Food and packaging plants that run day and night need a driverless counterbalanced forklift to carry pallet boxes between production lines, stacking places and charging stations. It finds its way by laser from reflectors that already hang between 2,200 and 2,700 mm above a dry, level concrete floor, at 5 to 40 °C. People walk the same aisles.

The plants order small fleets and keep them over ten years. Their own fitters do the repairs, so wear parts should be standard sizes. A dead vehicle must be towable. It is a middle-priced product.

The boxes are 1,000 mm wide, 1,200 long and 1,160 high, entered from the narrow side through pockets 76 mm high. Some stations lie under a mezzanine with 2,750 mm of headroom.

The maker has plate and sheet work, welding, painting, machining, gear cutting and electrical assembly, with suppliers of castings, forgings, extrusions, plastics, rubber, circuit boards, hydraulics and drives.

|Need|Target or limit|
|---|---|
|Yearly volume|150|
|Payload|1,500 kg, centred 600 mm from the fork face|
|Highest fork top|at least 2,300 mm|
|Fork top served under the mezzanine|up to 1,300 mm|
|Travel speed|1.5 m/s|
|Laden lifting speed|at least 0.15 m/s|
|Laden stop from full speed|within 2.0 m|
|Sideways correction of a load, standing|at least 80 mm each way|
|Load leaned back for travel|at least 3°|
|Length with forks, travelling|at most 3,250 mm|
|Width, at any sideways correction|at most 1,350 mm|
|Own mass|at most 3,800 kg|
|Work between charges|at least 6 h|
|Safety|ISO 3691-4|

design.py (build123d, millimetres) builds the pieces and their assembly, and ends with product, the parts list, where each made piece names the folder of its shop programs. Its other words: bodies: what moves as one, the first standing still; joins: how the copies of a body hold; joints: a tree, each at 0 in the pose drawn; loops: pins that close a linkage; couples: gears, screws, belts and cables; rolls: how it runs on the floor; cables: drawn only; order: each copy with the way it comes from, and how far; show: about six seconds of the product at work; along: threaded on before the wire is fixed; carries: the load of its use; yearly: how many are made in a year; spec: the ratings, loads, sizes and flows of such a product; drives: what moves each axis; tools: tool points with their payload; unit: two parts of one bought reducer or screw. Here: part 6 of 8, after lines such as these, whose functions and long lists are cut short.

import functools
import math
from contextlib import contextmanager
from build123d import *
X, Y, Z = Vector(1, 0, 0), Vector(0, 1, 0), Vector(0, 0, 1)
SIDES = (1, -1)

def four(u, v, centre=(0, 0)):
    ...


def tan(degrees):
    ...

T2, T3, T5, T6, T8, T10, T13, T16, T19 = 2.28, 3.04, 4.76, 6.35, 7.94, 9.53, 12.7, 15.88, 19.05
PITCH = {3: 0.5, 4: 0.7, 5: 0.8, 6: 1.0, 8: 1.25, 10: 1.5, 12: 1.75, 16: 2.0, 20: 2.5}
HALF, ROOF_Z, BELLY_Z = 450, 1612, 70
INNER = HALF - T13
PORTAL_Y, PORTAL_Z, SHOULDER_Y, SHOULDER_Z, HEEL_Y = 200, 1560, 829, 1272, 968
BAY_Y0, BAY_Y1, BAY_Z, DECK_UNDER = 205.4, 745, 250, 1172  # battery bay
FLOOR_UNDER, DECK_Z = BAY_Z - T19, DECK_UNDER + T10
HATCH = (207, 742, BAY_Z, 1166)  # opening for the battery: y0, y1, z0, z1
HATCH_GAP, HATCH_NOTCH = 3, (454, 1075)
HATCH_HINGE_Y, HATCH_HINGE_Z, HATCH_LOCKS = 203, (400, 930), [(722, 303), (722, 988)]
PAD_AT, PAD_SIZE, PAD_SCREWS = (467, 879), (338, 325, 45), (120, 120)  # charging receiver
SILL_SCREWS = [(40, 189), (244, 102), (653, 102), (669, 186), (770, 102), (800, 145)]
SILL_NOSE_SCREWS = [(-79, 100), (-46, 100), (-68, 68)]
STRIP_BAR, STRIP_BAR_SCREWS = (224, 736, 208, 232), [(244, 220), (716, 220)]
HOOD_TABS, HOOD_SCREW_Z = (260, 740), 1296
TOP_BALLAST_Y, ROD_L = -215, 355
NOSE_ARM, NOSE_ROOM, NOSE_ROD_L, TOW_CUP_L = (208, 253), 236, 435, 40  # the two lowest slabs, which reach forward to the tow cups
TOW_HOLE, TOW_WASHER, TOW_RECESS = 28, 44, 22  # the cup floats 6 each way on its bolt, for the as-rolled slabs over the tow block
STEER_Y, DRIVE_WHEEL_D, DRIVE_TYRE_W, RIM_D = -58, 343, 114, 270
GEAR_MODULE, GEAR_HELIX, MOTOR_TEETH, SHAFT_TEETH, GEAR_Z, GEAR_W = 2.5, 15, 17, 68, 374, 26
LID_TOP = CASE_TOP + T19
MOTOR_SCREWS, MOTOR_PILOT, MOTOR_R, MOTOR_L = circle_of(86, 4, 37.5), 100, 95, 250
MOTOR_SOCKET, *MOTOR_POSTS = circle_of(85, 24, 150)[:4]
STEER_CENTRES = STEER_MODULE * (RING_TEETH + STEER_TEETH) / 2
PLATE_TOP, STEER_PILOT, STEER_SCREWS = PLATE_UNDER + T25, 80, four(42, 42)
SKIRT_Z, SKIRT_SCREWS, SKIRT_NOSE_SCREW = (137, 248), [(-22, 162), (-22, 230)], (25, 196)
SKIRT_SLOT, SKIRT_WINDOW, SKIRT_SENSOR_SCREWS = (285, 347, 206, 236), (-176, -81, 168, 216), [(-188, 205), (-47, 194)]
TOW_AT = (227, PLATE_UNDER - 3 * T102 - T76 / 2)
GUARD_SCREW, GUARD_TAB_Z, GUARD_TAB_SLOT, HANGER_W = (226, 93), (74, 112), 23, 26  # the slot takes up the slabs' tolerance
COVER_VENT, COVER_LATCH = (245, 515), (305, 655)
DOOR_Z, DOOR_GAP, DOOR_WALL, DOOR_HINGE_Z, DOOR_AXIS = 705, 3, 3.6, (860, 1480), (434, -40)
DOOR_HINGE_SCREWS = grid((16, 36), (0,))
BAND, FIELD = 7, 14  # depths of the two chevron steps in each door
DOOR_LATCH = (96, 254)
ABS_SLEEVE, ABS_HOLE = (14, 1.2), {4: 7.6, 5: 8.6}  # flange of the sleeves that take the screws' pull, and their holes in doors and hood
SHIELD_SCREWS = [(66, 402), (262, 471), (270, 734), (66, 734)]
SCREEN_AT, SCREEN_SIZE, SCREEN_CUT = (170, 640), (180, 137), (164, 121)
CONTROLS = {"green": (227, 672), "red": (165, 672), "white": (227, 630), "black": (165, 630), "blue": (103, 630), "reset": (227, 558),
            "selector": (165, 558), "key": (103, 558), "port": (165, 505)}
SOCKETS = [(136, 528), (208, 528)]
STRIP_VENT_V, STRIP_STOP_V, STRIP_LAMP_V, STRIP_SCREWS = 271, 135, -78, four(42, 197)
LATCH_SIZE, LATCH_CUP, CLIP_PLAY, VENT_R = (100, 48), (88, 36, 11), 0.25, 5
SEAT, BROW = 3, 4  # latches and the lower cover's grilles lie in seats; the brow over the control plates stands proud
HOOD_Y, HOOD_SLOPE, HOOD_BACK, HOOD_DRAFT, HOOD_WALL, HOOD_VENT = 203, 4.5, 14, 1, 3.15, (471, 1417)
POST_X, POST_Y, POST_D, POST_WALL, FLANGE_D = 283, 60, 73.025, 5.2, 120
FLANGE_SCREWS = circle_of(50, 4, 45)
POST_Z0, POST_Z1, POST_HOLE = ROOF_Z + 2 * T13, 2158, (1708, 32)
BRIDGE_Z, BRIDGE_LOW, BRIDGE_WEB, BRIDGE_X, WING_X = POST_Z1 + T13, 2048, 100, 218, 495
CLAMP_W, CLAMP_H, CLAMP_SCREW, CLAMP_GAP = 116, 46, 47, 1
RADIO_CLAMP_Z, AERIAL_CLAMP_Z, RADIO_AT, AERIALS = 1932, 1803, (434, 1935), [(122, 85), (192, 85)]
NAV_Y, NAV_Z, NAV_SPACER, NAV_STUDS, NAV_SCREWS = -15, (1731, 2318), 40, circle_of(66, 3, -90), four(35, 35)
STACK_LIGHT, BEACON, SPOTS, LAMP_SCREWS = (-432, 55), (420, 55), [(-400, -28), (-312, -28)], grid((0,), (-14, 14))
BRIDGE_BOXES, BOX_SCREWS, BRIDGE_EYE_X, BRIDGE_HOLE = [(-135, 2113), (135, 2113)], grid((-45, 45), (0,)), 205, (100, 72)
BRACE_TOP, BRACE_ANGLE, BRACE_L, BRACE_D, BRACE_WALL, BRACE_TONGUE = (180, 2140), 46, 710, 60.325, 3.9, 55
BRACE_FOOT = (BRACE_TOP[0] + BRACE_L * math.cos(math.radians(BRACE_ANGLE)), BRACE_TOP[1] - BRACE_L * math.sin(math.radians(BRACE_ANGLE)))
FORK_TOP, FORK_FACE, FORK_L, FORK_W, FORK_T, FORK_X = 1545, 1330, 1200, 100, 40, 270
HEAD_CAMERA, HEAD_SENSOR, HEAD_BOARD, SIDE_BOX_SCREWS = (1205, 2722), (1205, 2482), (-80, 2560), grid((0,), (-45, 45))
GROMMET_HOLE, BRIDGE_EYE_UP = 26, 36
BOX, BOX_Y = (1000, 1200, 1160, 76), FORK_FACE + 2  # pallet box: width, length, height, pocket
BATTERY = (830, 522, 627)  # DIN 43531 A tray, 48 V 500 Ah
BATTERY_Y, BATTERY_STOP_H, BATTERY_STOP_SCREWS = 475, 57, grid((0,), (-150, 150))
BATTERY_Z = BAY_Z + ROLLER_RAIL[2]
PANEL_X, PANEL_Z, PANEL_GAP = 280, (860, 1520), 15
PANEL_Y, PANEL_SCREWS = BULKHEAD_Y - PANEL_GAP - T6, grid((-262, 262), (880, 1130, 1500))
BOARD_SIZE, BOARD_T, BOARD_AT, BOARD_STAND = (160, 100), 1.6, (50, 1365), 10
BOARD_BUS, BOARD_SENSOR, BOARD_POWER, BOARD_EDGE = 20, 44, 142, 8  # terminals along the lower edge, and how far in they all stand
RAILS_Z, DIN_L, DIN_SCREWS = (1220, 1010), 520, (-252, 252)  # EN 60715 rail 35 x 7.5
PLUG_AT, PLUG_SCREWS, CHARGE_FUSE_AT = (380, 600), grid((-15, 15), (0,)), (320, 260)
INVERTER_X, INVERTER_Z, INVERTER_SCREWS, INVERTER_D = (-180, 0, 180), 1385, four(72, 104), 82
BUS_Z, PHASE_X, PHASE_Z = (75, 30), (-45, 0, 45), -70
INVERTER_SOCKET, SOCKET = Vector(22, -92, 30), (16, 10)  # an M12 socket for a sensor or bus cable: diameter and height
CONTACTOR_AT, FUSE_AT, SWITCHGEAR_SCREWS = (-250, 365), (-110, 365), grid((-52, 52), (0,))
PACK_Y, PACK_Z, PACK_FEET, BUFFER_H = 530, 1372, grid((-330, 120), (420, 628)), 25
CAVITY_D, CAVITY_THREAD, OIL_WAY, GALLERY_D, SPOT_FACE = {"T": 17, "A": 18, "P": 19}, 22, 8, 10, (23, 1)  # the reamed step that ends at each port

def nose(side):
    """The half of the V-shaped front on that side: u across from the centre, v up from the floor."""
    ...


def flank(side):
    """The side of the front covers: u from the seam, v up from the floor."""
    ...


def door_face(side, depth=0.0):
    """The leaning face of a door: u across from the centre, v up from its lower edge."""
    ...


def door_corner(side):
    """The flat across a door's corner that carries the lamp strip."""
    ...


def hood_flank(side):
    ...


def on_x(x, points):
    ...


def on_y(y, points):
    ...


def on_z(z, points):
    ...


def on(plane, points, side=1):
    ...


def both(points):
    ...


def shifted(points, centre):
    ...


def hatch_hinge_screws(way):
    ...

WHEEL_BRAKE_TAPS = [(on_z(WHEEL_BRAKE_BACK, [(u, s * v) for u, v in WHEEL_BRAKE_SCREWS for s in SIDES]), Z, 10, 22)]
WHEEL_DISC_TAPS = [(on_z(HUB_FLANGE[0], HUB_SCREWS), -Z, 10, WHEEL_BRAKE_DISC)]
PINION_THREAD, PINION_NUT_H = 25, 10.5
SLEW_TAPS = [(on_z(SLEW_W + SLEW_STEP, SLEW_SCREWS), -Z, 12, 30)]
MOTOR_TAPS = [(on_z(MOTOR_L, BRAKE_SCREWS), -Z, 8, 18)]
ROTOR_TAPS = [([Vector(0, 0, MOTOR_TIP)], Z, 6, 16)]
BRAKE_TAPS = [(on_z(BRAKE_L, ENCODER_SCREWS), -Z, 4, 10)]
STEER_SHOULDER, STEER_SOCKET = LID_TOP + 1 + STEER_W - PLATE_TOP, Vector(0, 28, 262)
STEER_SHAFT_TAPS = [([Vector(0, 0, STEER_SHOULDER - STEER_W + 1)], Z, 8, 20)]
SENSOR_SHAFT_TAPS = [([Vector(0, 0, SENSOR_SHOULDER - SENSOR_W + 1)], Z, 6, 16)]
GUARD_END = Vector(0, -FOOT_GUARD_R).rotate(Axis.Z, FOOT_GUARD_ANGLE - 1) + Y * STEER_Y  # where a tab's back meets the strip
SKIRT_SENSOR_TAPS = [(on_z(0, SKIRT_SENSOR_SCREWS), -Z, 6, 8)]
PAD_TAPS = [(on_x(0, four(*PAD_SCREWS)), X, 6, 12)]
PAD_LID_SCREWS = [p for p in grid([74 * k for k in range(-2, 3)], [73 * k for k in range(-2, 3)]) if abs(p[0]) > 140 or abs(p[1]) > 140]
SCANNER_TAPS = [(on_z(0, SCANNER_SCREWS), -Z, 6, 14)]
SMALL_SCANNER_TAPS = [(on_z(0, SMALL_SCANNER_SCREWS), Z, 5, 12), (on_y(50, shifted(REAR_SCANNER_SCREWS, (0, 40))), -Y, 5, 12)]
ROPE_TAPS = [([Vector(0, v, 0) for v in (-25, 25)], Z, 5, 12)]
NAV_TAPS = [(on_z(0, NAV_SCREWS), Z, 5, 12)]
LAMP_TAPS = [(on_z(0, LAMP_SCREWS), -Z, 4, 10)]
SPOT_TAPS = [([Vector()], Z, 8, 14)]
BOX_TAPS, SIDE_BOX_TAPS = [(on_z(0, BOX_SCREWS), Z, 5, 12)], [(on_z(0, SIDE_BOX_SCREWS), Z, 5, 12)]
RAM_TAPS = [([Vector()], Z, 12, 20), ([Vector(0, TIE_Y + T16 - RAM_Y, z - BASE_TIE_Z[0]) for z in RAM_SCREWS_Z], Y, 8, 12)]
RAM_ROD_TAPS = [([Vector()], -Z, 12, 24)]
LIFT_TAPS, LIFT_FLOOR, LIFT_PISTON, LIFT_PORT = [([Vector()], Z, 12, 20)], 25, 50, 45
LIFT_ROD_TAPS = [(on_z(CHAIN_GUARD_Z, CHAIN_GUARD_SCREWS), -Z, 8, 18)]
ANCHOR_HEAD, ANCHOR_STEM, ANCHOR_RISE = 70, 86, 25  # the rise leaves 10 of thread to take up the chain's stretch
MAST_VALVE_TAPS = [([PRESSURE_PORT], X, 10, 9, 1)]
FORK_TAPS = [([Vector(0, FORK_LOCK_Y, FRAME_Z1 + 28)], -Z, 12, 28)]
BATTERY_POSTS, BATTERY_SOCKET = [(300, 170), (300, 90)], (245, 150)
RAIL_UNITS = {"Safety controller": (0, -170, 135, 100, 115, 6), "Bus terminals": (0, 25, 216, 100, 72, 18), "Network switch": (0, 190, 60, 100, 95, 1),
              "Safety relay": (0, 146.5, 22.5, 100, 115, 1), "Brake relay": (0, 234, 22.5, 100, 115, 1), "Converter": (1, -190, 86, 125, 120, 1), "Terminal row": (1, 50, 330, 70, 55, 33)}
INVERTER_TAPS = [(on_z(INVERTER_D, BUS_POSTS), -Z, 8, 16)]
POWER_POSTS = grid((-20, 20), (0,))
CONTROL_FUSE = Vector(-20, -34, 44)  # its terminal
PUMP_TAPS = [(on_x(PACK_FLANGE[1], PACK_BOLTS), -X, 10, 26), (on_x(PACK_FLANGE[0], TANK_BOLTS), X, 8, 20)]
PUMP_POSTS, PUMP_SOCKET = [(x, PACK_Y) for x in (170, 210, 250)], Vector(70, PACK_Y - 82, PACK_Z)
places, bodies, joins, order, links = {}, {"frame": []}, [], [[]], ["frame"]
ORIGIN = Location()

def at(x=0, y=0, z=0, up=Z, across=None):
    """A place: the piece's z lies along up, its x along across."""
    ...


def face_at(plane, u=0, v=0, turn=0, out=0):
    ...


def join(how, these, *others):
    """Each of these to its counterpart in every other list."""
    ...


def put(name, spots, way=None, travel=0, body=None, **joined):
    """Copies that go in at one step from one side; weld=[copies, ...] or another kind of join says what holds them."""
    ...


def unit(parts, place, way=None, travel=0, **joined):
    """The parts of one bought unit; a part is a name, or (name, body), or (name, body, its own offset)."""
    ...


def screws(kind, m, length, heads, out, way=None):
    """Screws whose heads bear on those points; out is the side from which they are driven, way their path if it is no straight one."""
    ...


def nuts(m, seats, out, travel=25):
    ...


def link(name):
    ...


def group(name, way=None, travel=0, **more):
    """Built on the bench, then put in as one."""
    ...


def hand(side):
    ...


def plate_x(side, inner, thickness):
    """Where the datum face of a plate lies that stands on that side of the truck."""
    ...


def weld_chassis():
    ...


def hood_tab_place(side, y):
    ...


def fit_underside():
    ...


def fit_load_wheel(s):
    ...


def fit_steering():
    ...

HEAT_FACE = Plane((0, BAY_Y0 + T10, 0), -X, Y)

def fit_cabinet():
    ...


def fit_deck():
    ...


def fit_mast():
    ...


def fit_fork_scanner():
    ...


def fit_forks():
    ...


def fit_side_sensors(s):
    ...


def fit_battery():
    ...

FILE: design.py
def fit_battery_door(s):
    out = X * s
    locks = [at(s * HALF, y, z, out, -Z * s) for y, z in HATCH_LOCKS]
    with group(f"{hand(s)} battery door", out, 60):
        put("Charger door" if s > 0 else "Battery door", at(plate_x(s, HALF - T3, T3)))
        for z in HATCH_HINGE_Z:
            unit(["Hatch hinge moving", "Hatch hinge fixed"], at(s * HALF, HATCH_HINGE_Y, z, out, -Z * s), out, 20)
        screws("Cap screw", 5, 16, on_x(s * (HALF + 6), hatch_hinge_screws(1)), out)
        nuts(5, on_x(s * (HALF - T3), hatch_hinge_screws(1)), -out, 12)
        barrels = put("Quarter turn", locks, out, 30)
        put("Quarter turn nut", locks, -out, 25)
        if s > 0:
            heads = [("Charging pad screw", None, at(PAD_SIZE[2] - 14, y, z, X)) for y, z in PAD_LID_SCREWS]
            unit(["Charging pad", "Charging pad face", *heads], at(HALF, *PAD_AT), X, 30)
            screws("Cap screw", 6, 12, on_x(HALF - T3, four(*PAD_SCREWS, PAD_AT)), -X)
    screws("Cap screw", 5, 12, on_x(s * (HALF + 6), hatch_hinge_screws(-1)), out)
    for lock, barrel in zip(locks, barrels):
        put("Quarter turn cam", lock, [-out * 6, -Y * 30, Z * (HATCH_NOTCH[1] + 30 - lock.position.Z), out * 60], press=[[barrel]])


def fit_sill(s):
    out = X * s
    with group(f"{hand(s)} sill", out, 60):
        put("Sill", at(plate_x(s, HALF, T5)))
        put("Sill bumper", at(plate_x(s, HALF - 10, 10)), -out, 20)
        screws("Button screw", 6, 20, on_x(s * (HALF + T5), SILL_NOSE_SCREWS), out)
        nuts(6, on_x(s * (HALF - 10), SILL_NOSE_SCREWS), -out)
    put("Rubbing strip", at(plate_x(s, HALF, T5)), out, 20)
    screws("Button screw", 8, 16, on_x(s * (HALF + T5), SILL_SCREWS + STRIP_BAR_SCREWS), out)


def fit_skirt():
    with group("skirt", -Y, 320):
        skirt = put("Skirt", ORIGIN)
        guard = put("Foot guard", at(y=STEER_Y), Y, 300, weld=[skirt])
        for s in SIDES:
            put("Guard tab", at(0, GUARD_END.Y - T6 / 2, 0, Z, X * s), X * s, 30, weld=[guard])
            put("Tow cup", face_at(nose(s), s * TOW_AT[0], TOW_AT[1], out=-T5), -Z, 160, weld=[skirt])
        unit(["Floor spot", "Floor spot lens"], face_at(nose(-1), out=-T5), Z, 100)
        screws("Button screw", 6, 12, on(nose(-1), SKIRT_SENSOR_SCREWS), nose(-1).z_dir)
        screws("Button screw", 6, 10, on(nose(1), [SKIRT_NOSE_SCREW]), nose(1).z_dir)
    for s in SIDES:
        screws("Button screw", 8, 16, on(flank(s), SKIRT_SCREWS, s), flank(s).z_dir)
        put("Tow washer", face_at(nose(s), s * TOW_AT[0], TOW_AT[1], out=-T5 - TOW_RECESS), nose(s).z_dir, 40)
        screws("Bolt", 16, 55, on(nose(s).offset(T8 - T5 - TOW_RECESS), [TOW_AT], s), nose(s).z_dir)
    screws("Cap screw", 8, 20, on_y(GUARD_END.Y - T6, both([GUARD_SCREW])), -Y)


def screwed_plate(name, plane, holes_at):
    plate = put(name, face_at(plane), plane.z_dir, 30)
    put("Door sleeve", [at(*seat, plane.z_dir) for seat in on(plane.offset(-DOOR_WALL), holes_at)], -plane.z_dir, 12)
    screws("Button screw", 4, 12, on(plane.offset(T2), holes_at), plane.z_dir)
    nuts(4, on(plane.offset(-DOOR_WALL - ABS_SLEEVE[1]), holes_at), -plane.z_dir, 12)
    return plate


def panel_control(parts, plane, u, v):
    unit(parts, face_at(plane, u, v), plane.z_dir, 25)
    put("Contact block", face_at(plane, u, v), -plane.z_dir, 20)


CONTROL_PARTS = {"selector": ["Selector bezel", "Selector knob"], "key": ["Key bezel", "Key"], "port": ["Service port"]}
CAP_COLOURS = {"green": "green", "red": "red", "white": "white", "black": "black", "blue": "blue", "reset": "white"}


def fit_door(s):
    name = "Right" if s > 0 else "Left"
    field, corner = door_face(s, FIELD), door_corner(s)
    for z in DOOR_HINGE_Z:
        put(f"{name} hinge pin", at(z=z), [-X * s * 30, -Y * 100])
        screws("Cap screw", 5, 10, on_x(s * (INNER - 4), shifted(DOOR_HINGE_SCREWS, (0, z))), -X * s, [-X * s * 80, Z * 40, -Y * 300])
    with group(f"{name.lower()} door", [Z * 30, -Y * 330]):
        shell = put(f"{name} door", ORIGIN)
        put(f"{name} hinge socket", [at(z=z) for z in DOOR_HINGE_Z], Y, 150, glue=[shell])
        put("Latch", face_at(door_face(s, BAND + SEAT), s * DOOR_LATCH[0], DOOR_LATCH[1], 90 - 90 * s), field.z_dir, 30, snap=[shell])
        plate = screwed_plate("Screen plate" if s > 0 else "Button plate", field, [(s * u, v) for u, v in SHIELD_SCREWS])
        if s > 0:
            unit(["Screen", "Screen glass"], face_at(field, *SCREEN_AT, out=T2), field.z_dir, 55, snap=[plate])
            panel_control(["Button bezel", "Black cap"], field.offset(T2), *SOCKETS[0])
            panel_control(["Pendant socket"], field.offset(T2), *SOCKETS[1])
        else:
            for key, (u, v) in CONTROLS.items():
                panel_control(CONTROL_PARTS.get(key) or ["Button bezel", f"{CAP_COLOURS[key].title()} cap"], field.offset(T2), -u, v)
        strip = screwed_plate("Lamp strip", corner, STRIP_SCREWS)
        for k in SIDES:
            unit(["Strip vent", "Strip fan"], face_at(corner, 0, k * STRIP_VENT_V, out=T2), corner.z_dir, 45, snap=[strip])
        panel_control(["Stop collar", "Stop head"], corner.offset(T2), 0, STRIP_STOP_V)
        panel_control(["Amber lamp"], corner.offset(T2), 0, STRIP_LAMP_V)
    screws("Cap screw", 6, 10, on(door_face(s, BAND + SEAT + LATCH_CUP[2] - 2), [DOOR_LATCH], s), field.z_dir)


def fit_covers():
    with group("lower cover", -Y, 330):
        shell = put("Lower cover", ORIGIN)
        for s in SIDES:
            put("Cover vent", face_at(nose(s), s * COVER_VENT[0], COVER_VENT[1], out=-SEAT), nose(s).z_dir, 25, snap=[shell])
            put("Latch", face_at(nose(s), s * COVER_LATCH[0], COVER_LATCH[1], 90 + 90 * s, -SEAT), nose(s).z_dir, 25, snap=[shell])
    for s in SIDES:
        screws("Cap screw", 6, 10, on(nose(s).offset(2 - SEAT - LATCH_CUP[2]), [COVER_LATCH], s), nose(s).z_dir)
        fit_door(s)
    with group("hood", Z, 420):
        shell = put("Hood", ORIGIN)
        for s in SIDES:
            unit(["Hood vent", "Hood fan"], face_at(hood_flank(s), s * HOOD_VENT[0], HOOD_VENT[1] - SHOULDER_Z), hood_flank(s).z_dir, 45, snap=[shell])
    for s in SIDES:
        out, seats = hood_flank(s).z_dir, [(hood_tab_place(s, y) * Pos(0, HOOD_SCREW_Z - SHOULDER_Z, HOOD_WALL)).position for y in HOOD_TABS]
        put("Hood sleeve", [at(*seat, -out) for seat in seats], out, 20)
        screws("Button screw", 5, 12, [seat + out * ABS_SLEEVE[1] for seat in seats], out)
    put("Document pocket", at(HALF), X, 20, glue=[["Near wall-1"]])


def clamp_screws(x, y, z):
    screws("Cap screw", 6, 45, [Vector(x + k * CLAMP_SCREW, y + 16 - CLAMP_H, z + T16 / 2) for k in SIDES], -Y)


def clamp_cap(x, y, z, pipe, saddle):
    put("Clamp cap", at(x, y, z, Z, -X), -Y, 60, clamp=[pipe])
    join("clamp", saddle, pipe)
    clamp_screws(x, y, z)


def fit_sensor_frame():
    posts, low, top = [], BRIDGE_LOW - T16, BRIDGE_Z + T8
    for s in SIDES:
        with group(f"{hand(s)} post", Z, 150):
            foot = put("Post foot", at(s * POST_X, POST_Y, ROOF_Z + T13))
            posts.append(put("Post", at(s * POST_X, POST_Y, POST_Z0, Z, X * s), Z, 30, weld=[foot]))
            put("Post pad", at(s * POST_X, POST_Y, POST_Z1), Z, 30, weld=[posts[-1]])
        for u, v in FLANGE_SCREWS:
            screws("Cap screw", 8, 25, [Vector(s * POST_X + u, POST_Y + v, POST_Z0)], Z, [Z * 120, Vector(u, v) * 3])
    with group("bridge", Y, 150):
        plate = put("Bridge plate", at(z=BRIDGE_Z))
        web = put("Bridge web", at(y=BRIDGE_WEB), -Z, 30, weld=[plate])
        cheeks = put("Bridge cheek", [at(s * (BRIDGE_X - T6 / 2)) for s in SIDES], -Z, 150, weld=[plate, web])
        sole = put("Bridge sole", at(z=BRIDGE_LOW), -Z, 30, weld=[web, cheeks])
        put("Brace lug", at(T10 / 2), Y, 60, weld=[web])
        eyes = put("Bridge eye", [at(s * BRIDGE_EYE_X, POST_Y, top) for s in SIDES], Z, 30, weld=[plate])
        saddles = put("Clamp saddle", [at(POST_X, POST_Y, low), at(-POST_X, POST_Y, low), at(0, NAV_Y, low)], -Z, 30, weld=[sole])
        saddles += put("Clamp saddle", at(0, NAV_Y, top), Z, 30, weld=[plate])
        for s, eye in zip(SIDES, eyes):
            put("Eye grommet", at(s * (BRIDGE_EYE_X - T8 / 2), POST_Y, top + BRIDGE_EYE_UP, -X * s), -X * s, 20, snap=[[eye]])
        for name, (x, z) in zip(("Splitter box", "Junction box"), BRIDGE_BOXES):
            put(name, at(x, BRIDGE_WEB, z, -Y), -Y, 130)
        screws("Cap screw", 5, 16, on_y(BRIDGE_WEB + T6, [p for box in BRIDGE_BOXES for p in shifted(BOX_SCREWS, box)]), Y)
        unit(["Stack light", "Stack light green", "Stack light end"], at(*STACK_LIGHT, BRIDGE_Z), -Z, 30)
        unit(["Beacon", "Beacon dome"], at(*BEACON, BRIDGE_Z), -Z, 30)
        screws("Cap screw", 4, 16, on_z(top, shifted(LAMP_SCREWS, STACK_LIGHT) + shifted(LAMP_SCREWS, BEACON)), Z)
    screws("Cap screw", 8, 20, on_z(top, both(shifted(FLANGE_SCREWS, (POST_X, POST_Y)))), Z)
    clamp_cap(POST_X, POST_Y, low, posts[0], saddles[:1])
    with group("spot lamps", -Y, 120):
        cap = put("Clamp cap", at(-POST_X, POST_Y, low, Z, -X), clamp=[posts[1]])
        put("Spot bracket", at(z=low - T6), -Z, 20, weld=[cap])
        put("Spot lamp", [at(x, y, low) for x, y in SPOTS], Z, 30)
        screws("Cap screw", 8, 16, on_z(low - T6, SPOTS), -Z)
    join("clamp", saddles[1:2], posts[1])
    clamp_screws(-POST_X, POST_Y, low)
    with group("navigation mast", -Y, 150):
        pipe = put("Scanner post", at(0, NAV_Y, NAV_Z[0]))
        put("Scanner flange", at(0, NAV_Y, NAV_Z[1]), Z, 20, weld=[pipe])
        table_z, studs = NAV_Z[1] + T13 + NAV_SPACER, shifted(NAV_STUDS, (0, NAV_Y))
        put("Scanner spacer", [at(*seat) for seat in on_z(NAV_Z[1] + T13, studs)], Z, 20)
        with group("navigation scanner", Z, 30):
            put("Scanner table", at(0, NAV_Y, table_z))
            unit(["Navigation base", "Navigation housing", "Navigation head", "Navigation cap"], at(0, NAV_Y, table_z + T8), Z, 20)
            screws("Cap screw", 5, 16, on_z(table_z, shifted(NAV_SCREWS, (0, NAV_Y))), -Z)
        screws("Cap screw", 8, 60, on_z(table_z + T8, studs), Z)
    for z, saddle in zip((low, top), saddles[2:]):
        clamp_cap(0, NAV_Y, z, pipe, [saddle])
    with group("radio", Y, 120):
        saddle = put("Clamp saddle", at(POST_X, POST_Y, RADIO_CLAMP_Z))
        put("Radio bracket", at(y=POST_Y + CLAMP_H), Y, 20, weld=[saddle])
        put("Radio", at(RADIO_AT[0], POST_Y + CLAMP_H, RADIO_AT[1], -Y), -Y, 30)
        screws("Cap screw", 5, 16, on_y(POST_Y + CLAMP_H + T6, shifted(SIDE_BOX_SCREWS, RADIO_AT)), Y)
    clamp_cap(POST_X, POST_Y, RADIO_CLAMP_Z, posts[0], saddle)
    with group("aerials", Y, 120):
        saddle, seat = put("Clamp saddle", at(POST_X, POST_Y, AERIAL_CLAMP_Z)), AERIAL_CLAMP_Z + T16
        put("Aerial bracket", at(z=seat), Z, 20, weld=[saddle])
        for name, centre in zip(("Short aerial", "Long aerial"), AERIALS):
            put(name, at(*centre, seat + T6), Z, 20)
        screws("Cap screw", 8, 16, on_z(seat, AERIALS), -Z)
    clamp_cap(POST_X, POST_Y, AERIAL_CLAMP_Z, posts[0], saddle)
    down, head, foot = Y.rotate(Axis.X, -BRACE_ANGLE), Vector(0, *BRACE_TOP), Vector(0, *BRACE_FOOT)
    with group("brace", -X, 60):
        pipe = put("Brace", at(*(head + down * BRACE_TONGUE), down))
        for end, way in ((head, down), (foot, -down)):
            put("Brace tongue", at(*end, X, way), -way, 50, weld=[pipe])
    screws("Bolt", 12, 25, [head - X * T10 / 2, foot - X * T10 / 2], -X)


weld_chassis()
fit_underside()
fit_steering()
for side in SIDES:
    fit_load_wheel(side)
    fit_side_sensors(side)
fit_cabinet()
fit_deck()
fit_mast()
fit_fork_scanner()
fit_battery()
fit_skirt()
for side in SIDES:
    fit_sill(side)
    fit_battery_door(side)
fit_covers()
fit_sensor_frame()
with link("shift frame"):
    put("Pallet box", at(0, BOX_Y, FORK_TOP - BOX[3]), Z, 1400, rests=[fit_forks()])


# ======================================================================== Parts list

GREY, BLACK, YELLOW, PALE = "#9a9fa3 paint", "#17181a paint", "#ffc400 plastic", "#cfd4d6 paint"
S235, S355, C45, GEAR_STEEL = "mild steel S235", "structural steel S355", "steel C45", "case-hardening steel 16MnCr5"
pieces = {}


def made(material, finish, *names):
    for name in names:
        pieces[name] = {"folder": name.lower().replace(" ", "_").replace("-", "_"), "material": material, "finish": finish}


def threads(taps=(), studs=()):
    """Tapped holes and studs of a bought unit, each (places, direction, size, length) with a fine pitch after them."""
    return [{"male": male, "d": m, "pitch": fine[0] if fine else PITCH[m], "from": list(start), "to": list(start + along * length)}
            for male, kind in ((False, taps), (True, studs)) for starts, along, m, length, *fine in kind for start in starts]


def bought(article, material, *parts):
    """Each part is (name, grams, finish), and may go on with its tapped holes and its studs."""
    for name, grams, finish, *screwed in parts:
        pieces[name] = {"bought": article, "material": material, "finish": finish, "grams": grams, **({"threads": threads(*screwed)} if screwed else {})}


def stud(m, length, *fine):
    return [([Vector()], -Z, m, length, *fine)]


made(S355, GREY, "Battery floor", "Bulkhead", "Rear wall", "Deck", "Drive plate", "Floor lug", "Stanchion", "Latch post", "Tower", "Near wall", "Far wall", "Wheel arch", "Wheel cover",
     "Scanner guard", "Rope arm", "Rope eye", "Hood tab", "Skirt ear", "Scanner shelf", "Door strike", "Cover strike", "Roof", "Lifting eye", "Post pad",
     "Roof gusset", "Hatch stop", "Axle nut", "Flank shelf", "Scanner arm")
made(S235, GREY, "Skirt", "Foot guard", "Guard tab", "Tow cup", "Sill", "Charger door", "Battery door", "Post foot", "Post", "Bridge plate", "Bridge web", "Bridge cheek",
     "Bridge sole", "Brace lug", "Bridge eye", "Clamp saddle", "Clamp cap", "Spot bracket", "Scanner post", "Scanner flange", "Scanner table", "Radio bracket", "Aerial bracket",
     "Brace", "Brace tongue")
made(S235, BLACK, "Front ballast", "Top ballast", "Nose ballast", "Tow block", "Guard hanger", "Bay ballast", "Belly ballast", "Rubbing strip", "Battery stop", "Head tray", "Head strip", "Head post")
made(S235, "#2c3438 paint", "Head lid")
made(S235, PALE, "Scanner beam", "Screen plate", "Button plate", "Lamp strip")
made(S355, BLACK, "Mast sole", "Outer rail", "Base tie", "Middle tie", "Upper tie", "Top tie", "Lug", "Beam shelf", "Trunnion", "Pivot block", "Foot crossmember", "Inner rail",
     "Chain crossmember", "Cylinder shelf", "Shelf gusset", "Chain shelf", "Cylinder guide", "Mast head", "Upper stop", "Lower stop", "Roller stub", "Anchor plate", "Carriage cheek", "Carriage bar", "Bar post", "Fork frame",
     "Fork plate", "Hook plate", "Hook lip", "Frame keeper", "Backrest top", "Backrest side", "Backrest bar", "Backrest rail", "Gear case lid", "Gear case cover", "Load hub", "Drive rim",
     "Load rim", "Lower hook", "Chain guard", "Lower bar", "Bar gusset", "Hose bracket")
made(S235, "zinc steel", "Keeper plate", "Gear washer", "Pinion washer", "Tow washer", "Backplate", "Door sleeve", "Hood sleeve")
made(C45, "steel", "Axle spacer", "Hub spacer", "Wheel spacer", "Pinion spacer", "Pinion sleeve", "Steering gear", "Steering pinion", "Sensor pinion", "Sheave shaft", "Clevis pin")
made("alloy steel 42CrMo4", "steel", "Axle", "Wheel shaft")
made(GEAR_STEEL, "steel", "Motor pinion", "Shaft gear")
made("spring steel", "steel", "Pinion shim", "Crown shim")
made("ductile iron", BLACK, "Gear case")
made("phosphor bronze", "phosphor bronze", "Side pad", "Slide pad")
made("acetal (POM)", "black plastic", "Hose pulley")
made("aluminium 6061-T6", "aluminium", "Heat plate", "Manifold", "Scanner spacer")
made("copper", "copper", "Busbar")
made("rubber", "black rubber", "Sill bumper")
made("ABS", YELLOW, "Right door", "Left door")
made("ABS", "#9a9fa3 plastic", "Lower cover", "Hood")
made("FR4", "green", "Valve board")

STEEL, ALLOY, PLASTIC, DARK, WHITE = "steel", "aluminium", "ABS", "black plastic", "#d9dcdc plastic"
PANEL_THREAD = stud(22, 14, 1.5)
bought("deep groove ball bearing 6310-2RS C3, 50 x 110 x 27", STEEL, ("Load bearing inner", 500, STEEL), ("Load bearing outer", 580, STEEL))
bought("press-on polyurethane tyre 360 x 100 x 290, 93 Shore A", "polyurethane", ("Load tyre", 7200, "#2a2622 rubber"))
bought("press-on polyurethane tyre 343 x 114 x 270, 93 Shore A", "polyurethane", ("Drive tyre", 7900, "#2a2622 rubber"))
bought("taper roller bearing 30210, 50 x 90 x 21.75", STEEL, ("Wheel bearing cup", 170, STEEL), ("Wheel bearing cone", 370, STEEL))
bought("taper roller bearing 30206, 30 x 62 x 17.25", STEEL, ("Pinion bearing cup", 75, STEEL), ("Pinion bearing cone", 155, STEEL))
bought("shaft seal 70 x 90 x 10, NBR", "rubber NBR", ("Wheel seal", 45, "black rubber"))
bought("parallel key DIN6885 A 14 x 9 x 56, steel C45", STEEL, ("Crown key", 52, STEEL))
bought("parallel key DIN6885 B 8 x 7 x 25, steel C45", STEEL, ("Pinion key", 11, STEEL))
bought("spiral bevel reducer set 6:45, module 4, lapped as a pair", STEEL, ("Crown wheel", 4200, STEEL),
       ("Bevel pinion", 800, STEEL, (), [([Vector(0, 0, GEAR_Z + GEAR_W - 1)], Z, PINION_THREAD, PINION_NUT_H + 2, 1.5)]))
bought("self-locking slotted nut M25 x 1.5", STEEL, ("Pinion nut", 55, "zinc steel", [([Vector()], Z, PINION_THREAD, PINION_NUT_H, 1.5)]))
bought("spring-applied multi-disc wheel brake 24 V 50 W, 250 N m, with two long hexagon release screws", STEEL, ("Wheel brake", 9800, "zinc steel", WHEEL_BRAKE_TAPS), ("Wheel brake disc", 2400, STEEL, WHEEL_DISC_TAPS))
bought("spherical plain bearing GE 40 UK, 40 x 62 x 28, PTFE lined, needs no grease", STEEL, ("Pivot bush", 160, STEEL), ("Pivot ball", 150, "chrome"))
bought("grease nipple DIN 71412 A M6 x 1", STEEL, ("Grease nipple", 3, "zinc steel", (), stud(6, 5.5)))
bought("screw plug DIN 908 M16 x 1.5 with its sealing ring", STEEL, ("Oil plug", 24, "zinc steel", (), stud(16, 12, 1.5)))
bought("gearbox breather M10 x 1 on a standpipe, with sintered filter and sealing ring", STEEL, ("Breather", 70, "zinc steel", (), stud(10, 10, 1)))
bought("four-point ball slewing ring 210 x 380 x 44, sealed and greased", STEEL, ("Slewing ring inner", 11000, STEEL), ("Slewing ring outer", 12500, STEEL, SLEW_TAPS))
bought("AC traction motor 48 V 5 kW, 2500 rpm, 19 N m, 55 N m peak, with sensor bearing, winding thermistor and shaft seal", ALLOY, ("Traction motor", 26000, "#303438 paint", MOTOR_TAPS), ("Traction rotor", 8700, STEEL, ROTOR_TAPS))
bought("spring-applied motor brake 24 V 40 W, 32 N m, keyed bore 25, with hand release and an encoder flange", STEEL, ("Brake", 4300, "zinc steel", BRAKE_TAPS), ("Brake disc", 500, STEEL))
bought("two-channel safety encoder 24 V, 1024 lines, hollow shaft 12", ALLOY, ("Traction encoder", 250, ALLOY))
bought("geared steering motor 48 V 0.8 kW, 40:1, 100 N m, with rotor encoder and winding thermistor", ALLOY, ("Steering motor", 10500, "#303438 paint"), ("Steering shaft", 1400, STEEL, STEER_SHAFT_TAPS))
bought("absolute safety encoder 24 V, 13 + 12 bits, keyed shaft 15", ALLOY, ("Steering encoder", 600, ALLOY), ("Steering encoder shaft", 240, STEEL, SENSOR_SHAFT_TAPS))
bought("safety laser scanner 24 V 7 W, 275 degrees, 9 m", PLASTIC, ("Floor scanner", 900, "#f2c200 plastic", SCANNER_TAPS), ("Floor scanner window", 200, DARK), ("Floor scanner cap", 60, "#8b8f92 plastic"))
bought("safety laser scanner 24 V 4 W, 275 degrees, 5 m", PLASTIC, ("Small scanner", 380, DARK, SMALL_SCANNER_TAPS), ("Small scanner window", 110, DARK),
       ("Small scanner cap", 190, "#f2c200 plastic"))
bought("navigation laser scanner 24 V 8 W, 360 degrees, for reflectors", ALLOY, ("Navigation base", 250, "#1fa6a8 paint", NAV_TAPS), ("Navigation housing", 250, "#4a4e52 paint"),
       ("Navigation head", 250, "#c02438 plastic"), ("Navigation cap", 50, "#4a4e52 paint"))
bought("rope-pull stop switch, 2 NC, with LED lamp 24 V 2 W", "zinc", ("Rope switch", 420, "#f0b400 paint", ROPE_TAPS), ("Rope switch lamp", 60, "#ff9a00 plastic"))
bought("grip for a 3 mm pull rope", PLASTIC, ("Rope clamp", 18, "#f0b400 plastic"))
bought("LED floor spot 24 V 9 W, red", ALLOY, ("Floor spot", 200, "black paint", SKIRT_SENSOR_TAPS), ("Floor spot lens", 20, "#b01818 plastic"))
bought("LED spot lamp 24 V 10 W, blue", ALLOY, ("Spot lamp", 350, "black paint", SPOT_TAPS))
bought("LED stack light 24 V 3 W with buzzer", PLASTIC, ("Stack light", 130, WHITE, LAMP_TAPS), ("Stack light green", 35, "#18d060 plastic"), ("Stack light end", 35, WHITE))
bought("LED beacon 24 V 6 W, red", PLASTIC, ("Beacon", 160, DARK, LAMP_TAPS), ("Beacon dome", 110, "#e01828 plastic"))
bought("sensor splitter box, 8 M12 ports", PLASTIC, ("Splitter box", 380, DARK, BOX_TAPS))
bought("junction box IP65 with terminals", PLASTIC, ("Junction box", 520, "#a9aeb1 plastic", BOX_TAPS))
bought("industrial WLAN client 24 V 6 W", ALLOY, ("Radio", 550, "#9a9fa3 paint", SIDE_BOX_TAPS))
bought("WLAN aerial 5 GHz", PLASTIC, ("Short aerial", 70, WHITE, SPOT_TAPS))
bought("WLAN aerial 2.4 GHz", PLASTIC, ("Long aerial", 120, WHITE, SPOT_TAPS))
bought("3D load camera 24 V 10 W, Ethernet", ALLOY, ("Load camera", 1100, PALE, SIDE_BOX_TAPS))
bought("laser range sensor 24 V 4 W in its guard", ALLOY, ("Range sensor housing", 500, PALE, SIDE_BOX_TAPS), ("Range sensor core", 600, "#30383e paint"), ("Range sensor", 180, "#2a8fe0 paint"))
for name, wall in (("Lid grommet", 3), ("Tray grommet", 5), ("Eye grommet", 8)):
    bought(f"snap-in cable grommet for a 26 hole in a {wall} wall", "rubber", (name, 4, "black rubber"))
bought("pallet presence sensor 24 V 1 W", PLASTIC, ("Load sensor", 70, DARK))
bought("inclinometer 24 V, CANopen", ALLOY, ("Tilt sensor", 90, DARK))
bought("draw-wire encoder 24 V, 3500 mm, CANopen", ALLOY, ("Wire encoder", 450, ALLOY))
bought("screw-in end M5 for a draw wire", STEEL, ("Wire end", 5, "zinc steel", (), stud(5, 8)))
bought("two-channel pressure transducer 24 V, 250 bar, M10 x 1", STEEL, ("Pressure sensor", 90, STEEL, (), stud(10, 8, 1)))
bought("double-acting hydraulic cylinder 50/30 x 85, 210 bar, with load-holding valves and PTFE lined spherical eyes", STEEL, ("Tilt cylinder", 2700, BLACK), ("Tilt rod", 1650, "chrome"),
       ("Tilt eye ball", 110, "chrome"))
bought("double-acting hydraulic cylinder 50/30 x 200, 210 bar, with a CANopen position transducer and PTFE lined spherical eyes", STEEL, ("Shift cylinder", 3400, BLACK),
       ("Shift rod", 2200, "chrome"), ("Shift eye ball", 110, "chrome"))
bought("hydraulic ram 35 x 1000, 210 bar, with hose-burst valve", STEEL, ("Mast ram", 19000, BLACK, RAM_TAPS), ("Mast ram rod", 9800, "blackened steel", RAM_ROD_TAPS))
bought("single-acting hydraulic cylinder 70/50 x 770, 210 bar, with hose-burst valve", STEEL, ("Lift cylinder", 13300, BLACK, LIFT_TAPS), ("Lift rod", 16900, "blackened steel", LIFT_ROD_TAPS))
bought("proportional seat valve 24 V 20 W, shut at rest, free flow upward, with lowering regulator 21 l/min, and 130 bar relief valve to its tank port", STEEL, ("Mast valve", 3000, "zinc steel", MAST_VALVE_TAPS))
bought("mast roller bearing 45 x 107.6 x 25, sealed", STEEL, ("Mast roller inner", 480, STEEL), ("Mast roller outer", 900, STEEL))
bought("leaf chain sheave bearing 40 x 112 x 34, sealed", STEEL, ("Sheave inner", 600, STEEL), ("Sheave outer", 1700, "blackened steel"))
bought("chain anchor M16 for leaf chain BL623, 49 kN", STEEL, ("Chain anchor", 330, "blackened steel", (), stud(16, ANCHOR_STEM)))
bought("twin hose clamp for two 10 mm lines, split, with its cover plate", "PP", ("Hose clamp", 45, "#1d6b3a plastic"))
bought("hose clamp for one 14 mm line, split, with its cover plate", "PP", ("Lift hose clamp", 40, "#1d6b3a plastic"))
bought("self-adhesive clip for a 6 mm cable", "PA6", ("Cable clip", 4, WHITE))
bought("flat cable coupler IP67, two M8 sockets, self-adhesive", PLASTIC, ("Cable coupler", 45, DARK))
bought("shaft circlip DIN 471 45 x 1.75, groove 42.5 x 1.85", "spring steel", ("Circlip 45", 8, "blackened steel"))
bought("shaft circlip DIN 471 40 x 1.75, groove 37.5 x 1.85", "spring steel", ("Circlip 40", 6, "blackened steel"))
bought("shaft circlip DIN 471 25 x 1.2, groove 23.9 x 1.3", "spring steel", ("Circlip 25", 2, "blackened steel"))
bought("threaded rod DIN 976 M20 x 355", STEEL, ("Ballast rod", 730, "zinc steel", (), [([Vector()], Z, 20, ROD_L)]))
bought("threaded rod DIN 976 M20 x 435", STEEL, ("Nose rod", 890, "zinc steel", (), [([Vector()], Z, 20, NOSE_ROD_L)]))
bought("swivelling eye bolt M20, grade 10, 2300 kg in any direction", STEEL, ("Lifting ring", 440, "#f2c200 paint", (), stud(20, 20)))
bought("forged fork 100 x 40 x 1200, ISO 2328 class 2A", "alloy steel 42CrMo4", ("Fork", 48000, BLACK, FORK_TAPS))
bought("plastic pallet box 1200 x 1000 x 1160", "HDPE", ("Pallet box", 58000, "#c8323c plastic"))
bought("lithium iron phosphate battery 48 V 500 Ah with its fuse, current shunt, thermistors and a management unit on CAN, in a ballasted DIN 43531 A tray", STEEL, ("Battery", 672000, "#2a2d30 paint"), ("Battery cells", 36000, DARK))
bought("battery roller rail 810 x 50 x 32, ten rollers, 800 kg", STEEL, ("Roller rail", 3400, "zinc steel"))
bought("battery connector DIN 43589, 320 A, for 95 mm2, with auxiliary contacts for CAN and pilot", PLASTIC, ("Battery plug", 700, DARK))
bought("contactless charging receiver 48 V 6 kW, with CAN and an enable input", ALLOY, ("Charging pad", 6500, "#a9aeb1 paint", PAD_TAPS), ("Charging pad face", 2200, WHITE), ("Charging pad screw", 8, "blackened steel"))
bought("main contactor 48 V 400 A, coil 24 V, with mirror contact and precharge resistor", PLASTIC, ("Contactor", 900, DARK))
bought("main fuse 300 A in its holder, with a 20 A fused tap", PLASTIC, ("Main fuse", 260, DARK))
bought("fuse 160 A in its holder", PLASTIC, ("Charge fuse", 220, DARK))
bought("AC motor inverter 48 V 350 A with safe torque off, encoder and thermistor inputs, and a fuse link on its plus post", ALLOY, ("Inverter", 2900, DARK, INVERTER_TAPS))
bought("industrial computer 24 V 35 W, fanless", ALLOY, ("Computer", 2100, ALLOY))
bought("safety controller 24 V 8 W with encoder modules", PLASTIC, ("Safety controller", 850, "#f2c200 plastic"))
bought("two-channel safety relay 24 V, three force-guided paths of 8 A", PLASTIC, ("Safety relay", 210, "#f2c200 plastic"))
bought("two-channel safety relay 24 V for brake coils, three force-guided paths of 8 A with suppressors", PLASTIC, ("Brake relay", 210, "#f2c200 plastic"))
bought("fieldbus terminals 24 V, 64 channels", PLASTIC, ("Bus terminals", 1000, WHITE))
bought("Ethernet switch 24 V 5 W, 8 ports", ALLOY, ("Network switch", 450, ALLOY))

bought("DC converter 48 V to 24 V 30 A", ALLOY, ("Converter", 1400, ALLOY))
bought("row of terminals with 24 V fuses", "PA6", ("Terminal row", 700, "#8b8f92 plastic"))
bought("top-hat rail EN 60715 35 x 7.5", STEEL, ("DIN rail", 180, "zinc steel"))
bought("hexagon standoff M6 x 15, male and female", STEEL, ("Panel standoff", 12, "zinc steel", [([Vector(0, 0, PANEL_GAP)], -Z, 6, 0.75 * PANEL_GAP)], stud(6, 10)))
bought("hexagon standoff M3 x 10, male and female", "brass", ("Board standoff", 2, "brass", [([Vector(0, 0, BOARD_STAND)], -Z, 3, 0.75 * BOARD_STAND)], stud(3, 4.5)))
bought("rubber buffer 40 x 25, M8 stud and M8 hole", "rubber", ("Rubber buffer", 70, "black rubber", [([Vector(0, 0, BUFFER_H)], -Z, 8, 14)], stud(8, 9)))
bought("gear pump 8 cm3 a turn on its centre flange, with strainer and 210 bar relief valve", ALLOY, ("Pump block", 12500, ALLOY, PUMP_TAPS))
bought("steel oil tank 17 l with breather, return port, flange and gasket", STEEL, ("Oil tank", 7800, BLACK))
bought("AC pump motor 48 V 6 kW, 3000 rpm, 19 N m, 40 N m peak, with sensor bearing and winding thermistor", ALLOY, ("Pump motor", 36000, "#303438 paint"))
bought("3/3 solenoid cartridge valve, two coils 24 V 26 W, M22 x 1.5, shut at rest, with its seals", STEEL, ("Lift valve", 600, "blackened steel", (), stud(CAVITY_THREAD, 11, 1.5)))
bought("4/3 proportional cartridge valve, two coils 24 V 26 W, M22 x 1.5, closed centre, with its seals", STEEL, ("Spool valve", 600, "blackened steel", (), stud(CAVITY_THREAD, 11, 1.5)))
bought("hose fitting M16 x 1.5, ISO 9974-2, with its face seal", STEEL, ("Hose fitting", 60, "zinc steel", (), stud(16, 11, 1.5)))
bought("surface hinge 80 x 64", "zinc", ("Hatch hinge fixed", 150, PALE), ("Hatch hinge moving", 130, PALE))
bought("quarter-turn lock M19 x 1", "zinc", ("Quarter turn", 50, DARK, (), stud(19, T13, 1)))
bought("panel nut M19 x 1", STEEL, ("Quarter turn nut", 7, "zinc steel", [([Vector(0, 0, -T3)], -Z, 19, 4, 1)]))
bought("cam 36 for a quarter-turn lock", STEEL, ("Quarter turn cam", 26, "zinc steel"))
bought("gooseneck of a lift-off hinge, right", "zinc", ("Right hinge pin", 230, "zinc steel"))
bought("gooseneck of a lift-off hinge, left", "zinc", ("Left hinge pin", 230, "zinc steel"))
bought("bond-on socket of a lift-off hinge, right", "zinc", ("Right hinge socket", 140, "zinc steel"))
bought("bond-on socket of a lift-off hinge, left", "zinc", ("Left hinge socket", 140, "zinc steel"))
bought("flush latch cup 100 x 48, clip-in", "PA6", ("Latch", 22, DARK))
bought("louvred grille 145 x 145, clip-in", PLASTIC, ("Cover vent", 115, WHITE))
bought("filter fan 24 V 5 W, 135 x 135, clip-in", PLASTIC, ("Hood vent", 100, WHITE), ("Hood fan", 190, DARK))
bought("filter fan 24 V 2 W, 104 x 104, clip-in", PLASTIC, ("Strip vent", 65, WHITE), ("Strip fan", 90, DARK))
bought("self-adhesive document pocket", PLASTIC, ("Document pocket", 45, "#aeb2b5 plastic"))
bought("touch display 24 V 9 W, 7 inch", PLASTIC, ("Screen", 620, DARK), ("Screen glass", 50, "#eef2f6 plastic"))
bought("push button 22 mm, momentary, flush", PLASTIC, ("Button bezel", 14, "chrome", (), PANEL_THREAD),
       *[(f"{colour.title()} cap", 4, f"{colour} plastic") for colour in ("green", "red", "white", "black", "blue")])
bought("selector switch 22 mm, 3 positions", PLASTIC, ("Selector bezel", 14, "chrome", (), PANEL_THREAD), ("Selector knob", 7, DARK))
bought("key switch 22 mm", "zinc", ("Key bezel", 40, "chrome", (), PANEL_THREAD), ("Key", 25, "chrome"))
bought("RJ45 service port 22 mm", PLASTIC, ("Service port", 20, DARK, (), PANEL_THREAD))
bought("socket for the hand pendant, 22 mm", "brass", ("Pendant socket", 70, "chrome", (), PANEL_THREAD))
bought("emergency stop button 22 mm, 40 mm head, twist release, with its yellow disc", PLASTIC, ("Stop collar", 25, "#f29a00 plastic", (), PANEL_THREAD), ("Stop head", 22, "red plastic"))
bought("LED side lamp 24 V 3 W, amber, 22 mm stem", "PC", ("Amber lamp", 130, "#ffa21a plastic", (), PANEL_THREAD))
bought("fixing nut 22 mm with its two-channel terminal block", PLASTIC, ("Contact block", 38, DARK, [([Vector(0, 0, -T2)], -Z, 22, 13, 1.5)]))

STANDARDS = {"Cap screw": "ISO4762", "Button screw": "ISO7380", "Sunk screw": "ISO10642", "Set screw": "ISO4026", "Bolt": "ISO4017", "Nut": "ISO4032"}
pieces |= {name: {"bought": f"{STANDARDS[kind]} {size}"} for name in places for kind, _, size in [name.rpartition(" ")] if kind in STANDARDS}
pieces |= {"Ballast washer": {"bought": "ISO7089 M20"}, "Dowel": {"bought": "ISO2338 8x24"}, "Cover O-ring": {"bought": "ORING 185x3"}, "Motor O-ring": {"bought": "ORING 95x3"}}
pieces["Sunk screw M5x25"]["finish"] = GREY
pieces["Pallet box"]["prop"] = True
for size in (25, 40, 45):
    pieces[f"Circlip {size}"]["flexible"] = True


# ======================================================================== Cables, hoses, chains and ropes

cables = []
PLUS, MINUS, PHASE, SIGNAL, HOSE = "red rubber", "black rubber", "orange rubber", "dark grey rubber", "black rubber"


def cable(d, finish, *route, bend=None):
    """Straight runs with rounded corners; a link's name in the route says what carries the corners after it."""
    carrier, corners, through = "frame", [], []
    for item in route:
        if isinstance(item, str):
            carrier = item
        else:
            corners.append((carrier, Vector(item)))
    runs = [b - a for (_, a), (_, b) in zip(corners, corners[1:])]
    ways = [run.normalized() for run in runs]
    slopes = [0] + [tan(a.get_angle(b) / 2) for a, b in zip(ways, ways[1:])] + [0]
    marks = [(*corners[0], ways[0])]
    for k, (carrier, corner) in enumerate(corners[1:-1], 1):
        radius = min(bend or 5 * d, *(runs[n].length / (slopes[n] + slopes[n + 1] + 1e-9) for n in (k - 1, k)))
        marks += [(carrier, corner - ways[k - 1] * radius * slopes[k], ways[k - 1]), (carrier, corner + ways[k] * radius * slopes[k], ways[k])]
    for carrier, point, way in marks + [(*corners[-1], ways[-1])]:
        if not through or (point - Vector(through[-1][1])).length > 0.5:
            through.append([carrier, list(point), list(way)])
    cables.append({"d": d, "finish": finish, "through": through})


def terminal(name, along, side=1):
    """A terminal on the upper or lower edge of a unit on the rails, and the corner where its cable turns away."""
    rail_no, x, _, height, *_ = RAIL_UNITS[name]
    point = Vector(x + along, PANEL_Y - 20, RAILS_Z[rail_no] + side * height / 2)
    return point, point + Z * (side * 32)


def board_terminal(along, side):
    point = Vector(BOARD_AT[0] + along, PANEL_Y - BOARD_STAND - BOARD_T, BOARD_AT[1] + BOARD_SIZE[1] / 2 + side * (BOARD_SIZE[1] / 2 - BOARD_EDGE))
    return point, point - Y * 30


def gangway(start, x, y, z):
    """From a terminal out in front of the rails, across to a side channel at x, y, and along that to the height z."""
    turn = start[1]
    front = Vector(turn.X, y, turn.Z)
    return [*start, *[front] * ((front - turn).length > 1), (x, y, turn.Z), (x, y, z)]


def power_cables():
    plug_z, bus_y = DECK_UNDER - 17, BAY_Y0 + T10 + INVERTER_D + T5
    cells = [Vector(x, BATTERY_Y + y, BATTERY_Z + BATTERY[2]) for x, y in BATTERY_POSTS]
    fuse_in, fuse_out = on_z(DECK_Z + 52, shifted(POWER_POSTS[::-1], FUSE_AT))
    main_in, main_out = on_z(DECK_Z + 102, shifted(POWER_POSTS[::-1], CONTACTOR_AT))
    bus = [Vector(-240, bus_y, INVERTER_Z + v) for v in BUS_Z]
    for finish, post, x, y, onward in ((PLUS, cells[0], 394, 380, [(-385, 380, 1385), (fuse_in.X, 400, 1385), (fuse_in.X, fuse_in.Y, 1300), fuse_in]),
                                       (MINUS, cells[1], 366, 350, [(-385, 350, bus[1].Z), (bus[1].X, 350, bus[1].Z), bus[1]])):
        cable(17, finish, post, (post.X - 10, post.Y, plug_z), (PLUG_AT[0] - 35, post.Y, plug_z))
        cable(17, finish, (x, PLUG_AT[1] - 80, plug_z), (x, y, plug_z - (x - 366) * 0.8), (-385, y, plug_z - (x - 366) * 0.8), *onward)
    charge_in, charge_out = on_z(DECK_UNDER - 52, shifted(POWER_POSTS[::-1], CHARGE_FUSE_AT))
    to_hinge = lambda x, level: [(HALF, PAD_AT[0], level), (x, PAD_AT[0], level), (x, HATCH[0] + 25, level)]
    to_plug = lambda x, level: [(x, PLUG_AT[1] - 65, level), (x, PLUG_AT[1] - 65, DECK_UNDER - 34)]
    slack = [(305, HATCH[0] + 25, PAD_AT[1] + 118), (305, 370, 975), (charge_in.X, 370, 1045), (charge_in.X, charge_in.Y, 1045)]  # a loop that pays out as the door opens
    cable(10, PLUS, *to_hinge(412, PAD_AT[1] + 118), *slack, charge_in)
    cable(10, PLUS, charge_out, (charge_out.X, charge_out.Y, 1070), *to_plug(394, 1070))
    cable(10, MINUS, *to_hinge(412, PAD_AT[1] + 102), (366, HATCH[0] + 25, 1050), *to_plug(366, 1050))
    cable(17, PLUS, fuse_out, (fuse_out.X, fuse_out.Y, 1350), (main_in.X, main_in.Y, 1350), main_in)
    cable(17, PLUS, main_out, (main_out.X, main_out.Y, main_out.Z + 50), (-290, 375, bus[0].Z), (bus[0].X + 40, 375, bus[0].Z), bus[0] + X * 40)
    tap = Vector(*FUSE_AT, DECK_Z) + CONTROL_FUSE
    for k, (finish, start) in enumerate(((PLUS, [tap, tap - Y * 20, (-305, tap.Y - 20, 1205)]),
                                         (MINUS, [bus[1] + Vector(-10, -2, 0), (-312, bus_y - 2, bus[1].Z), (-312, bus_y - 2, 1205)]))):
        feed, turn = terminal("Converter", -30 + 14 * k)
        cable(5, finish, *start, (-305 - 7 * k, 124 - 24 * k, 1205), (-305 - 7 * k, 124 - 24 * k, turn.Z + 10 * k), turn + Z * (10 * k), feed)
    post_y, post_z = bus_y - T5 - 10, INVERTER_Z + PHASE_Z
    for k, (dx, (u, v), motor_x) in enumerate(zip(PHASE_X, MOTOR_POSTS, PUMP_POSTS)):
        x, level, lane, top = INVERTER_X[0] + dx, 1258 - 15 * k, -362 + 15 * k, 960 - 15 * k
        cable(12, PHASE, (x, post_y, post_z - 11), (x, post_y, level), (lane, post_y, level), (lane, 70, level), (lane, 70, top), (lane, STEER_Y + v, top), (u / 2, STEER_Y + v, top),
              "drive unit", (u, STEER_Y + v, LID_TOP + MOTOR_L + 90), (u, STEER_Y + v, LID_TOP + MOTOR_L + 22))
        x, level, lane = INVERTER_X[1] + dx, 1216 - 8 * k, -340 + 8 * k
        cable(6, PHASE, (x, post_y, post_z - 11), (x, post_y, level), (x, 250, level), (lane, 250, level), (lane, 100, level), (lane, 100, 860), (lane, STEER_Y + 12 * (k - 1), 860),
              (-STEER_CENTRES, STEER_Y + 12 * (k - 1), 860), (-STEER_CENTRES, STEER_Y + 12 * (k - 1), PLATE_TOP + 262))
        x = INVERTER_X[2] + dx
        cable(12, PHASE, (x, post_y + 10, post_z), (x - 25, 400, post_z), (motor_x[0], 400, 1525), (*motor_x, 1525), (*motor_x, PACK_Z + 106))


def battery_bus_cables():
    """CAN and the charge enable loop: from the battery's management unit through the plug's auxiliary contacts, to the charger and to the controls."""
    (x, y), (u, v), level = PLUG_AT, BATTERY_SOCKET, DECK_UNDER - 9
    cable(6, SIGNAL, (u, BATTERY_Y + v, BATTERY_Z + BATTERY[2] - 32 + SOCKET[1]), (u, BATTERY_Y + v, DECK_UNDER - 17), (x - 35, y + 5, DECK_UNDER - 17))
    z = PAD_AT[1] + 88
    cable(6, SIGNAL, (HALF, PAD_AT[0], z), (412, PAD_AT[0], z), (412, HATCH[0] + 25, z), (x, HATCH[0] + 60, z), (x, y - 45, 1020), (x, y - 45, DECK_UNDER - 34))
    cable(6, SIGNAL, *gangway(terminal("Bus terminals", -80, -1), -360, 88, 1202), (-360, 312, 1202), (-360, 312, level), (x, 312, level), (x, y - 80, level))


def motor_sensor_cables():
    """Rotor sensor and thermistor of each motor, to its own inverter."""
    traction, steering, pump = (face_at(HEAT_FACE, x, INVERTER_Z) * Pos(INVERTER_SOCKET - Y * SOCKET[1]) for x in INVERTER_X)
    (x, y, z), (u, v), top = traction.position, MOTOR_SOCKET, 975
    cable(6, SIGNAL, (x, y, z), (x, y, 1258), (x - 40, y - 10, 1258), (-318, y - 10, 1258), (-318, 36, 1258), (-318, 36, top), (-318, STEER_Y + v, top), (u / 2, STEER_Y + v, top),
          "drive unit", (u, STEER_Y + v, LID_TOP + MOTOR_L + 90), (u, STEER_Y + v, LID_TOP + MOTOR_L + SOCKET[1]))
    (x, y, z), end = steering.position, Vector(-STEER_CENTRES, STEER_Y, PLATE_TOP + SOCKET[1]) + STEER_SOCKET
    cable(6, SIGNAL, (x, y, z), (x, y, 1245), (-316, y, 1245), (-316, 108, 1245), (-316, 108, 860), (-316, end.Y, 860), (end.X, end.Y, 860), end)
    (x, y, z), end = pump.position, PUMP_SOCKET - Y * SOCKET[1]
    cable(6, SIGNAL, (x, y, z), (x, y, 1260), (end.X, 310, 1275), (end.X, 370, end.Z), end)
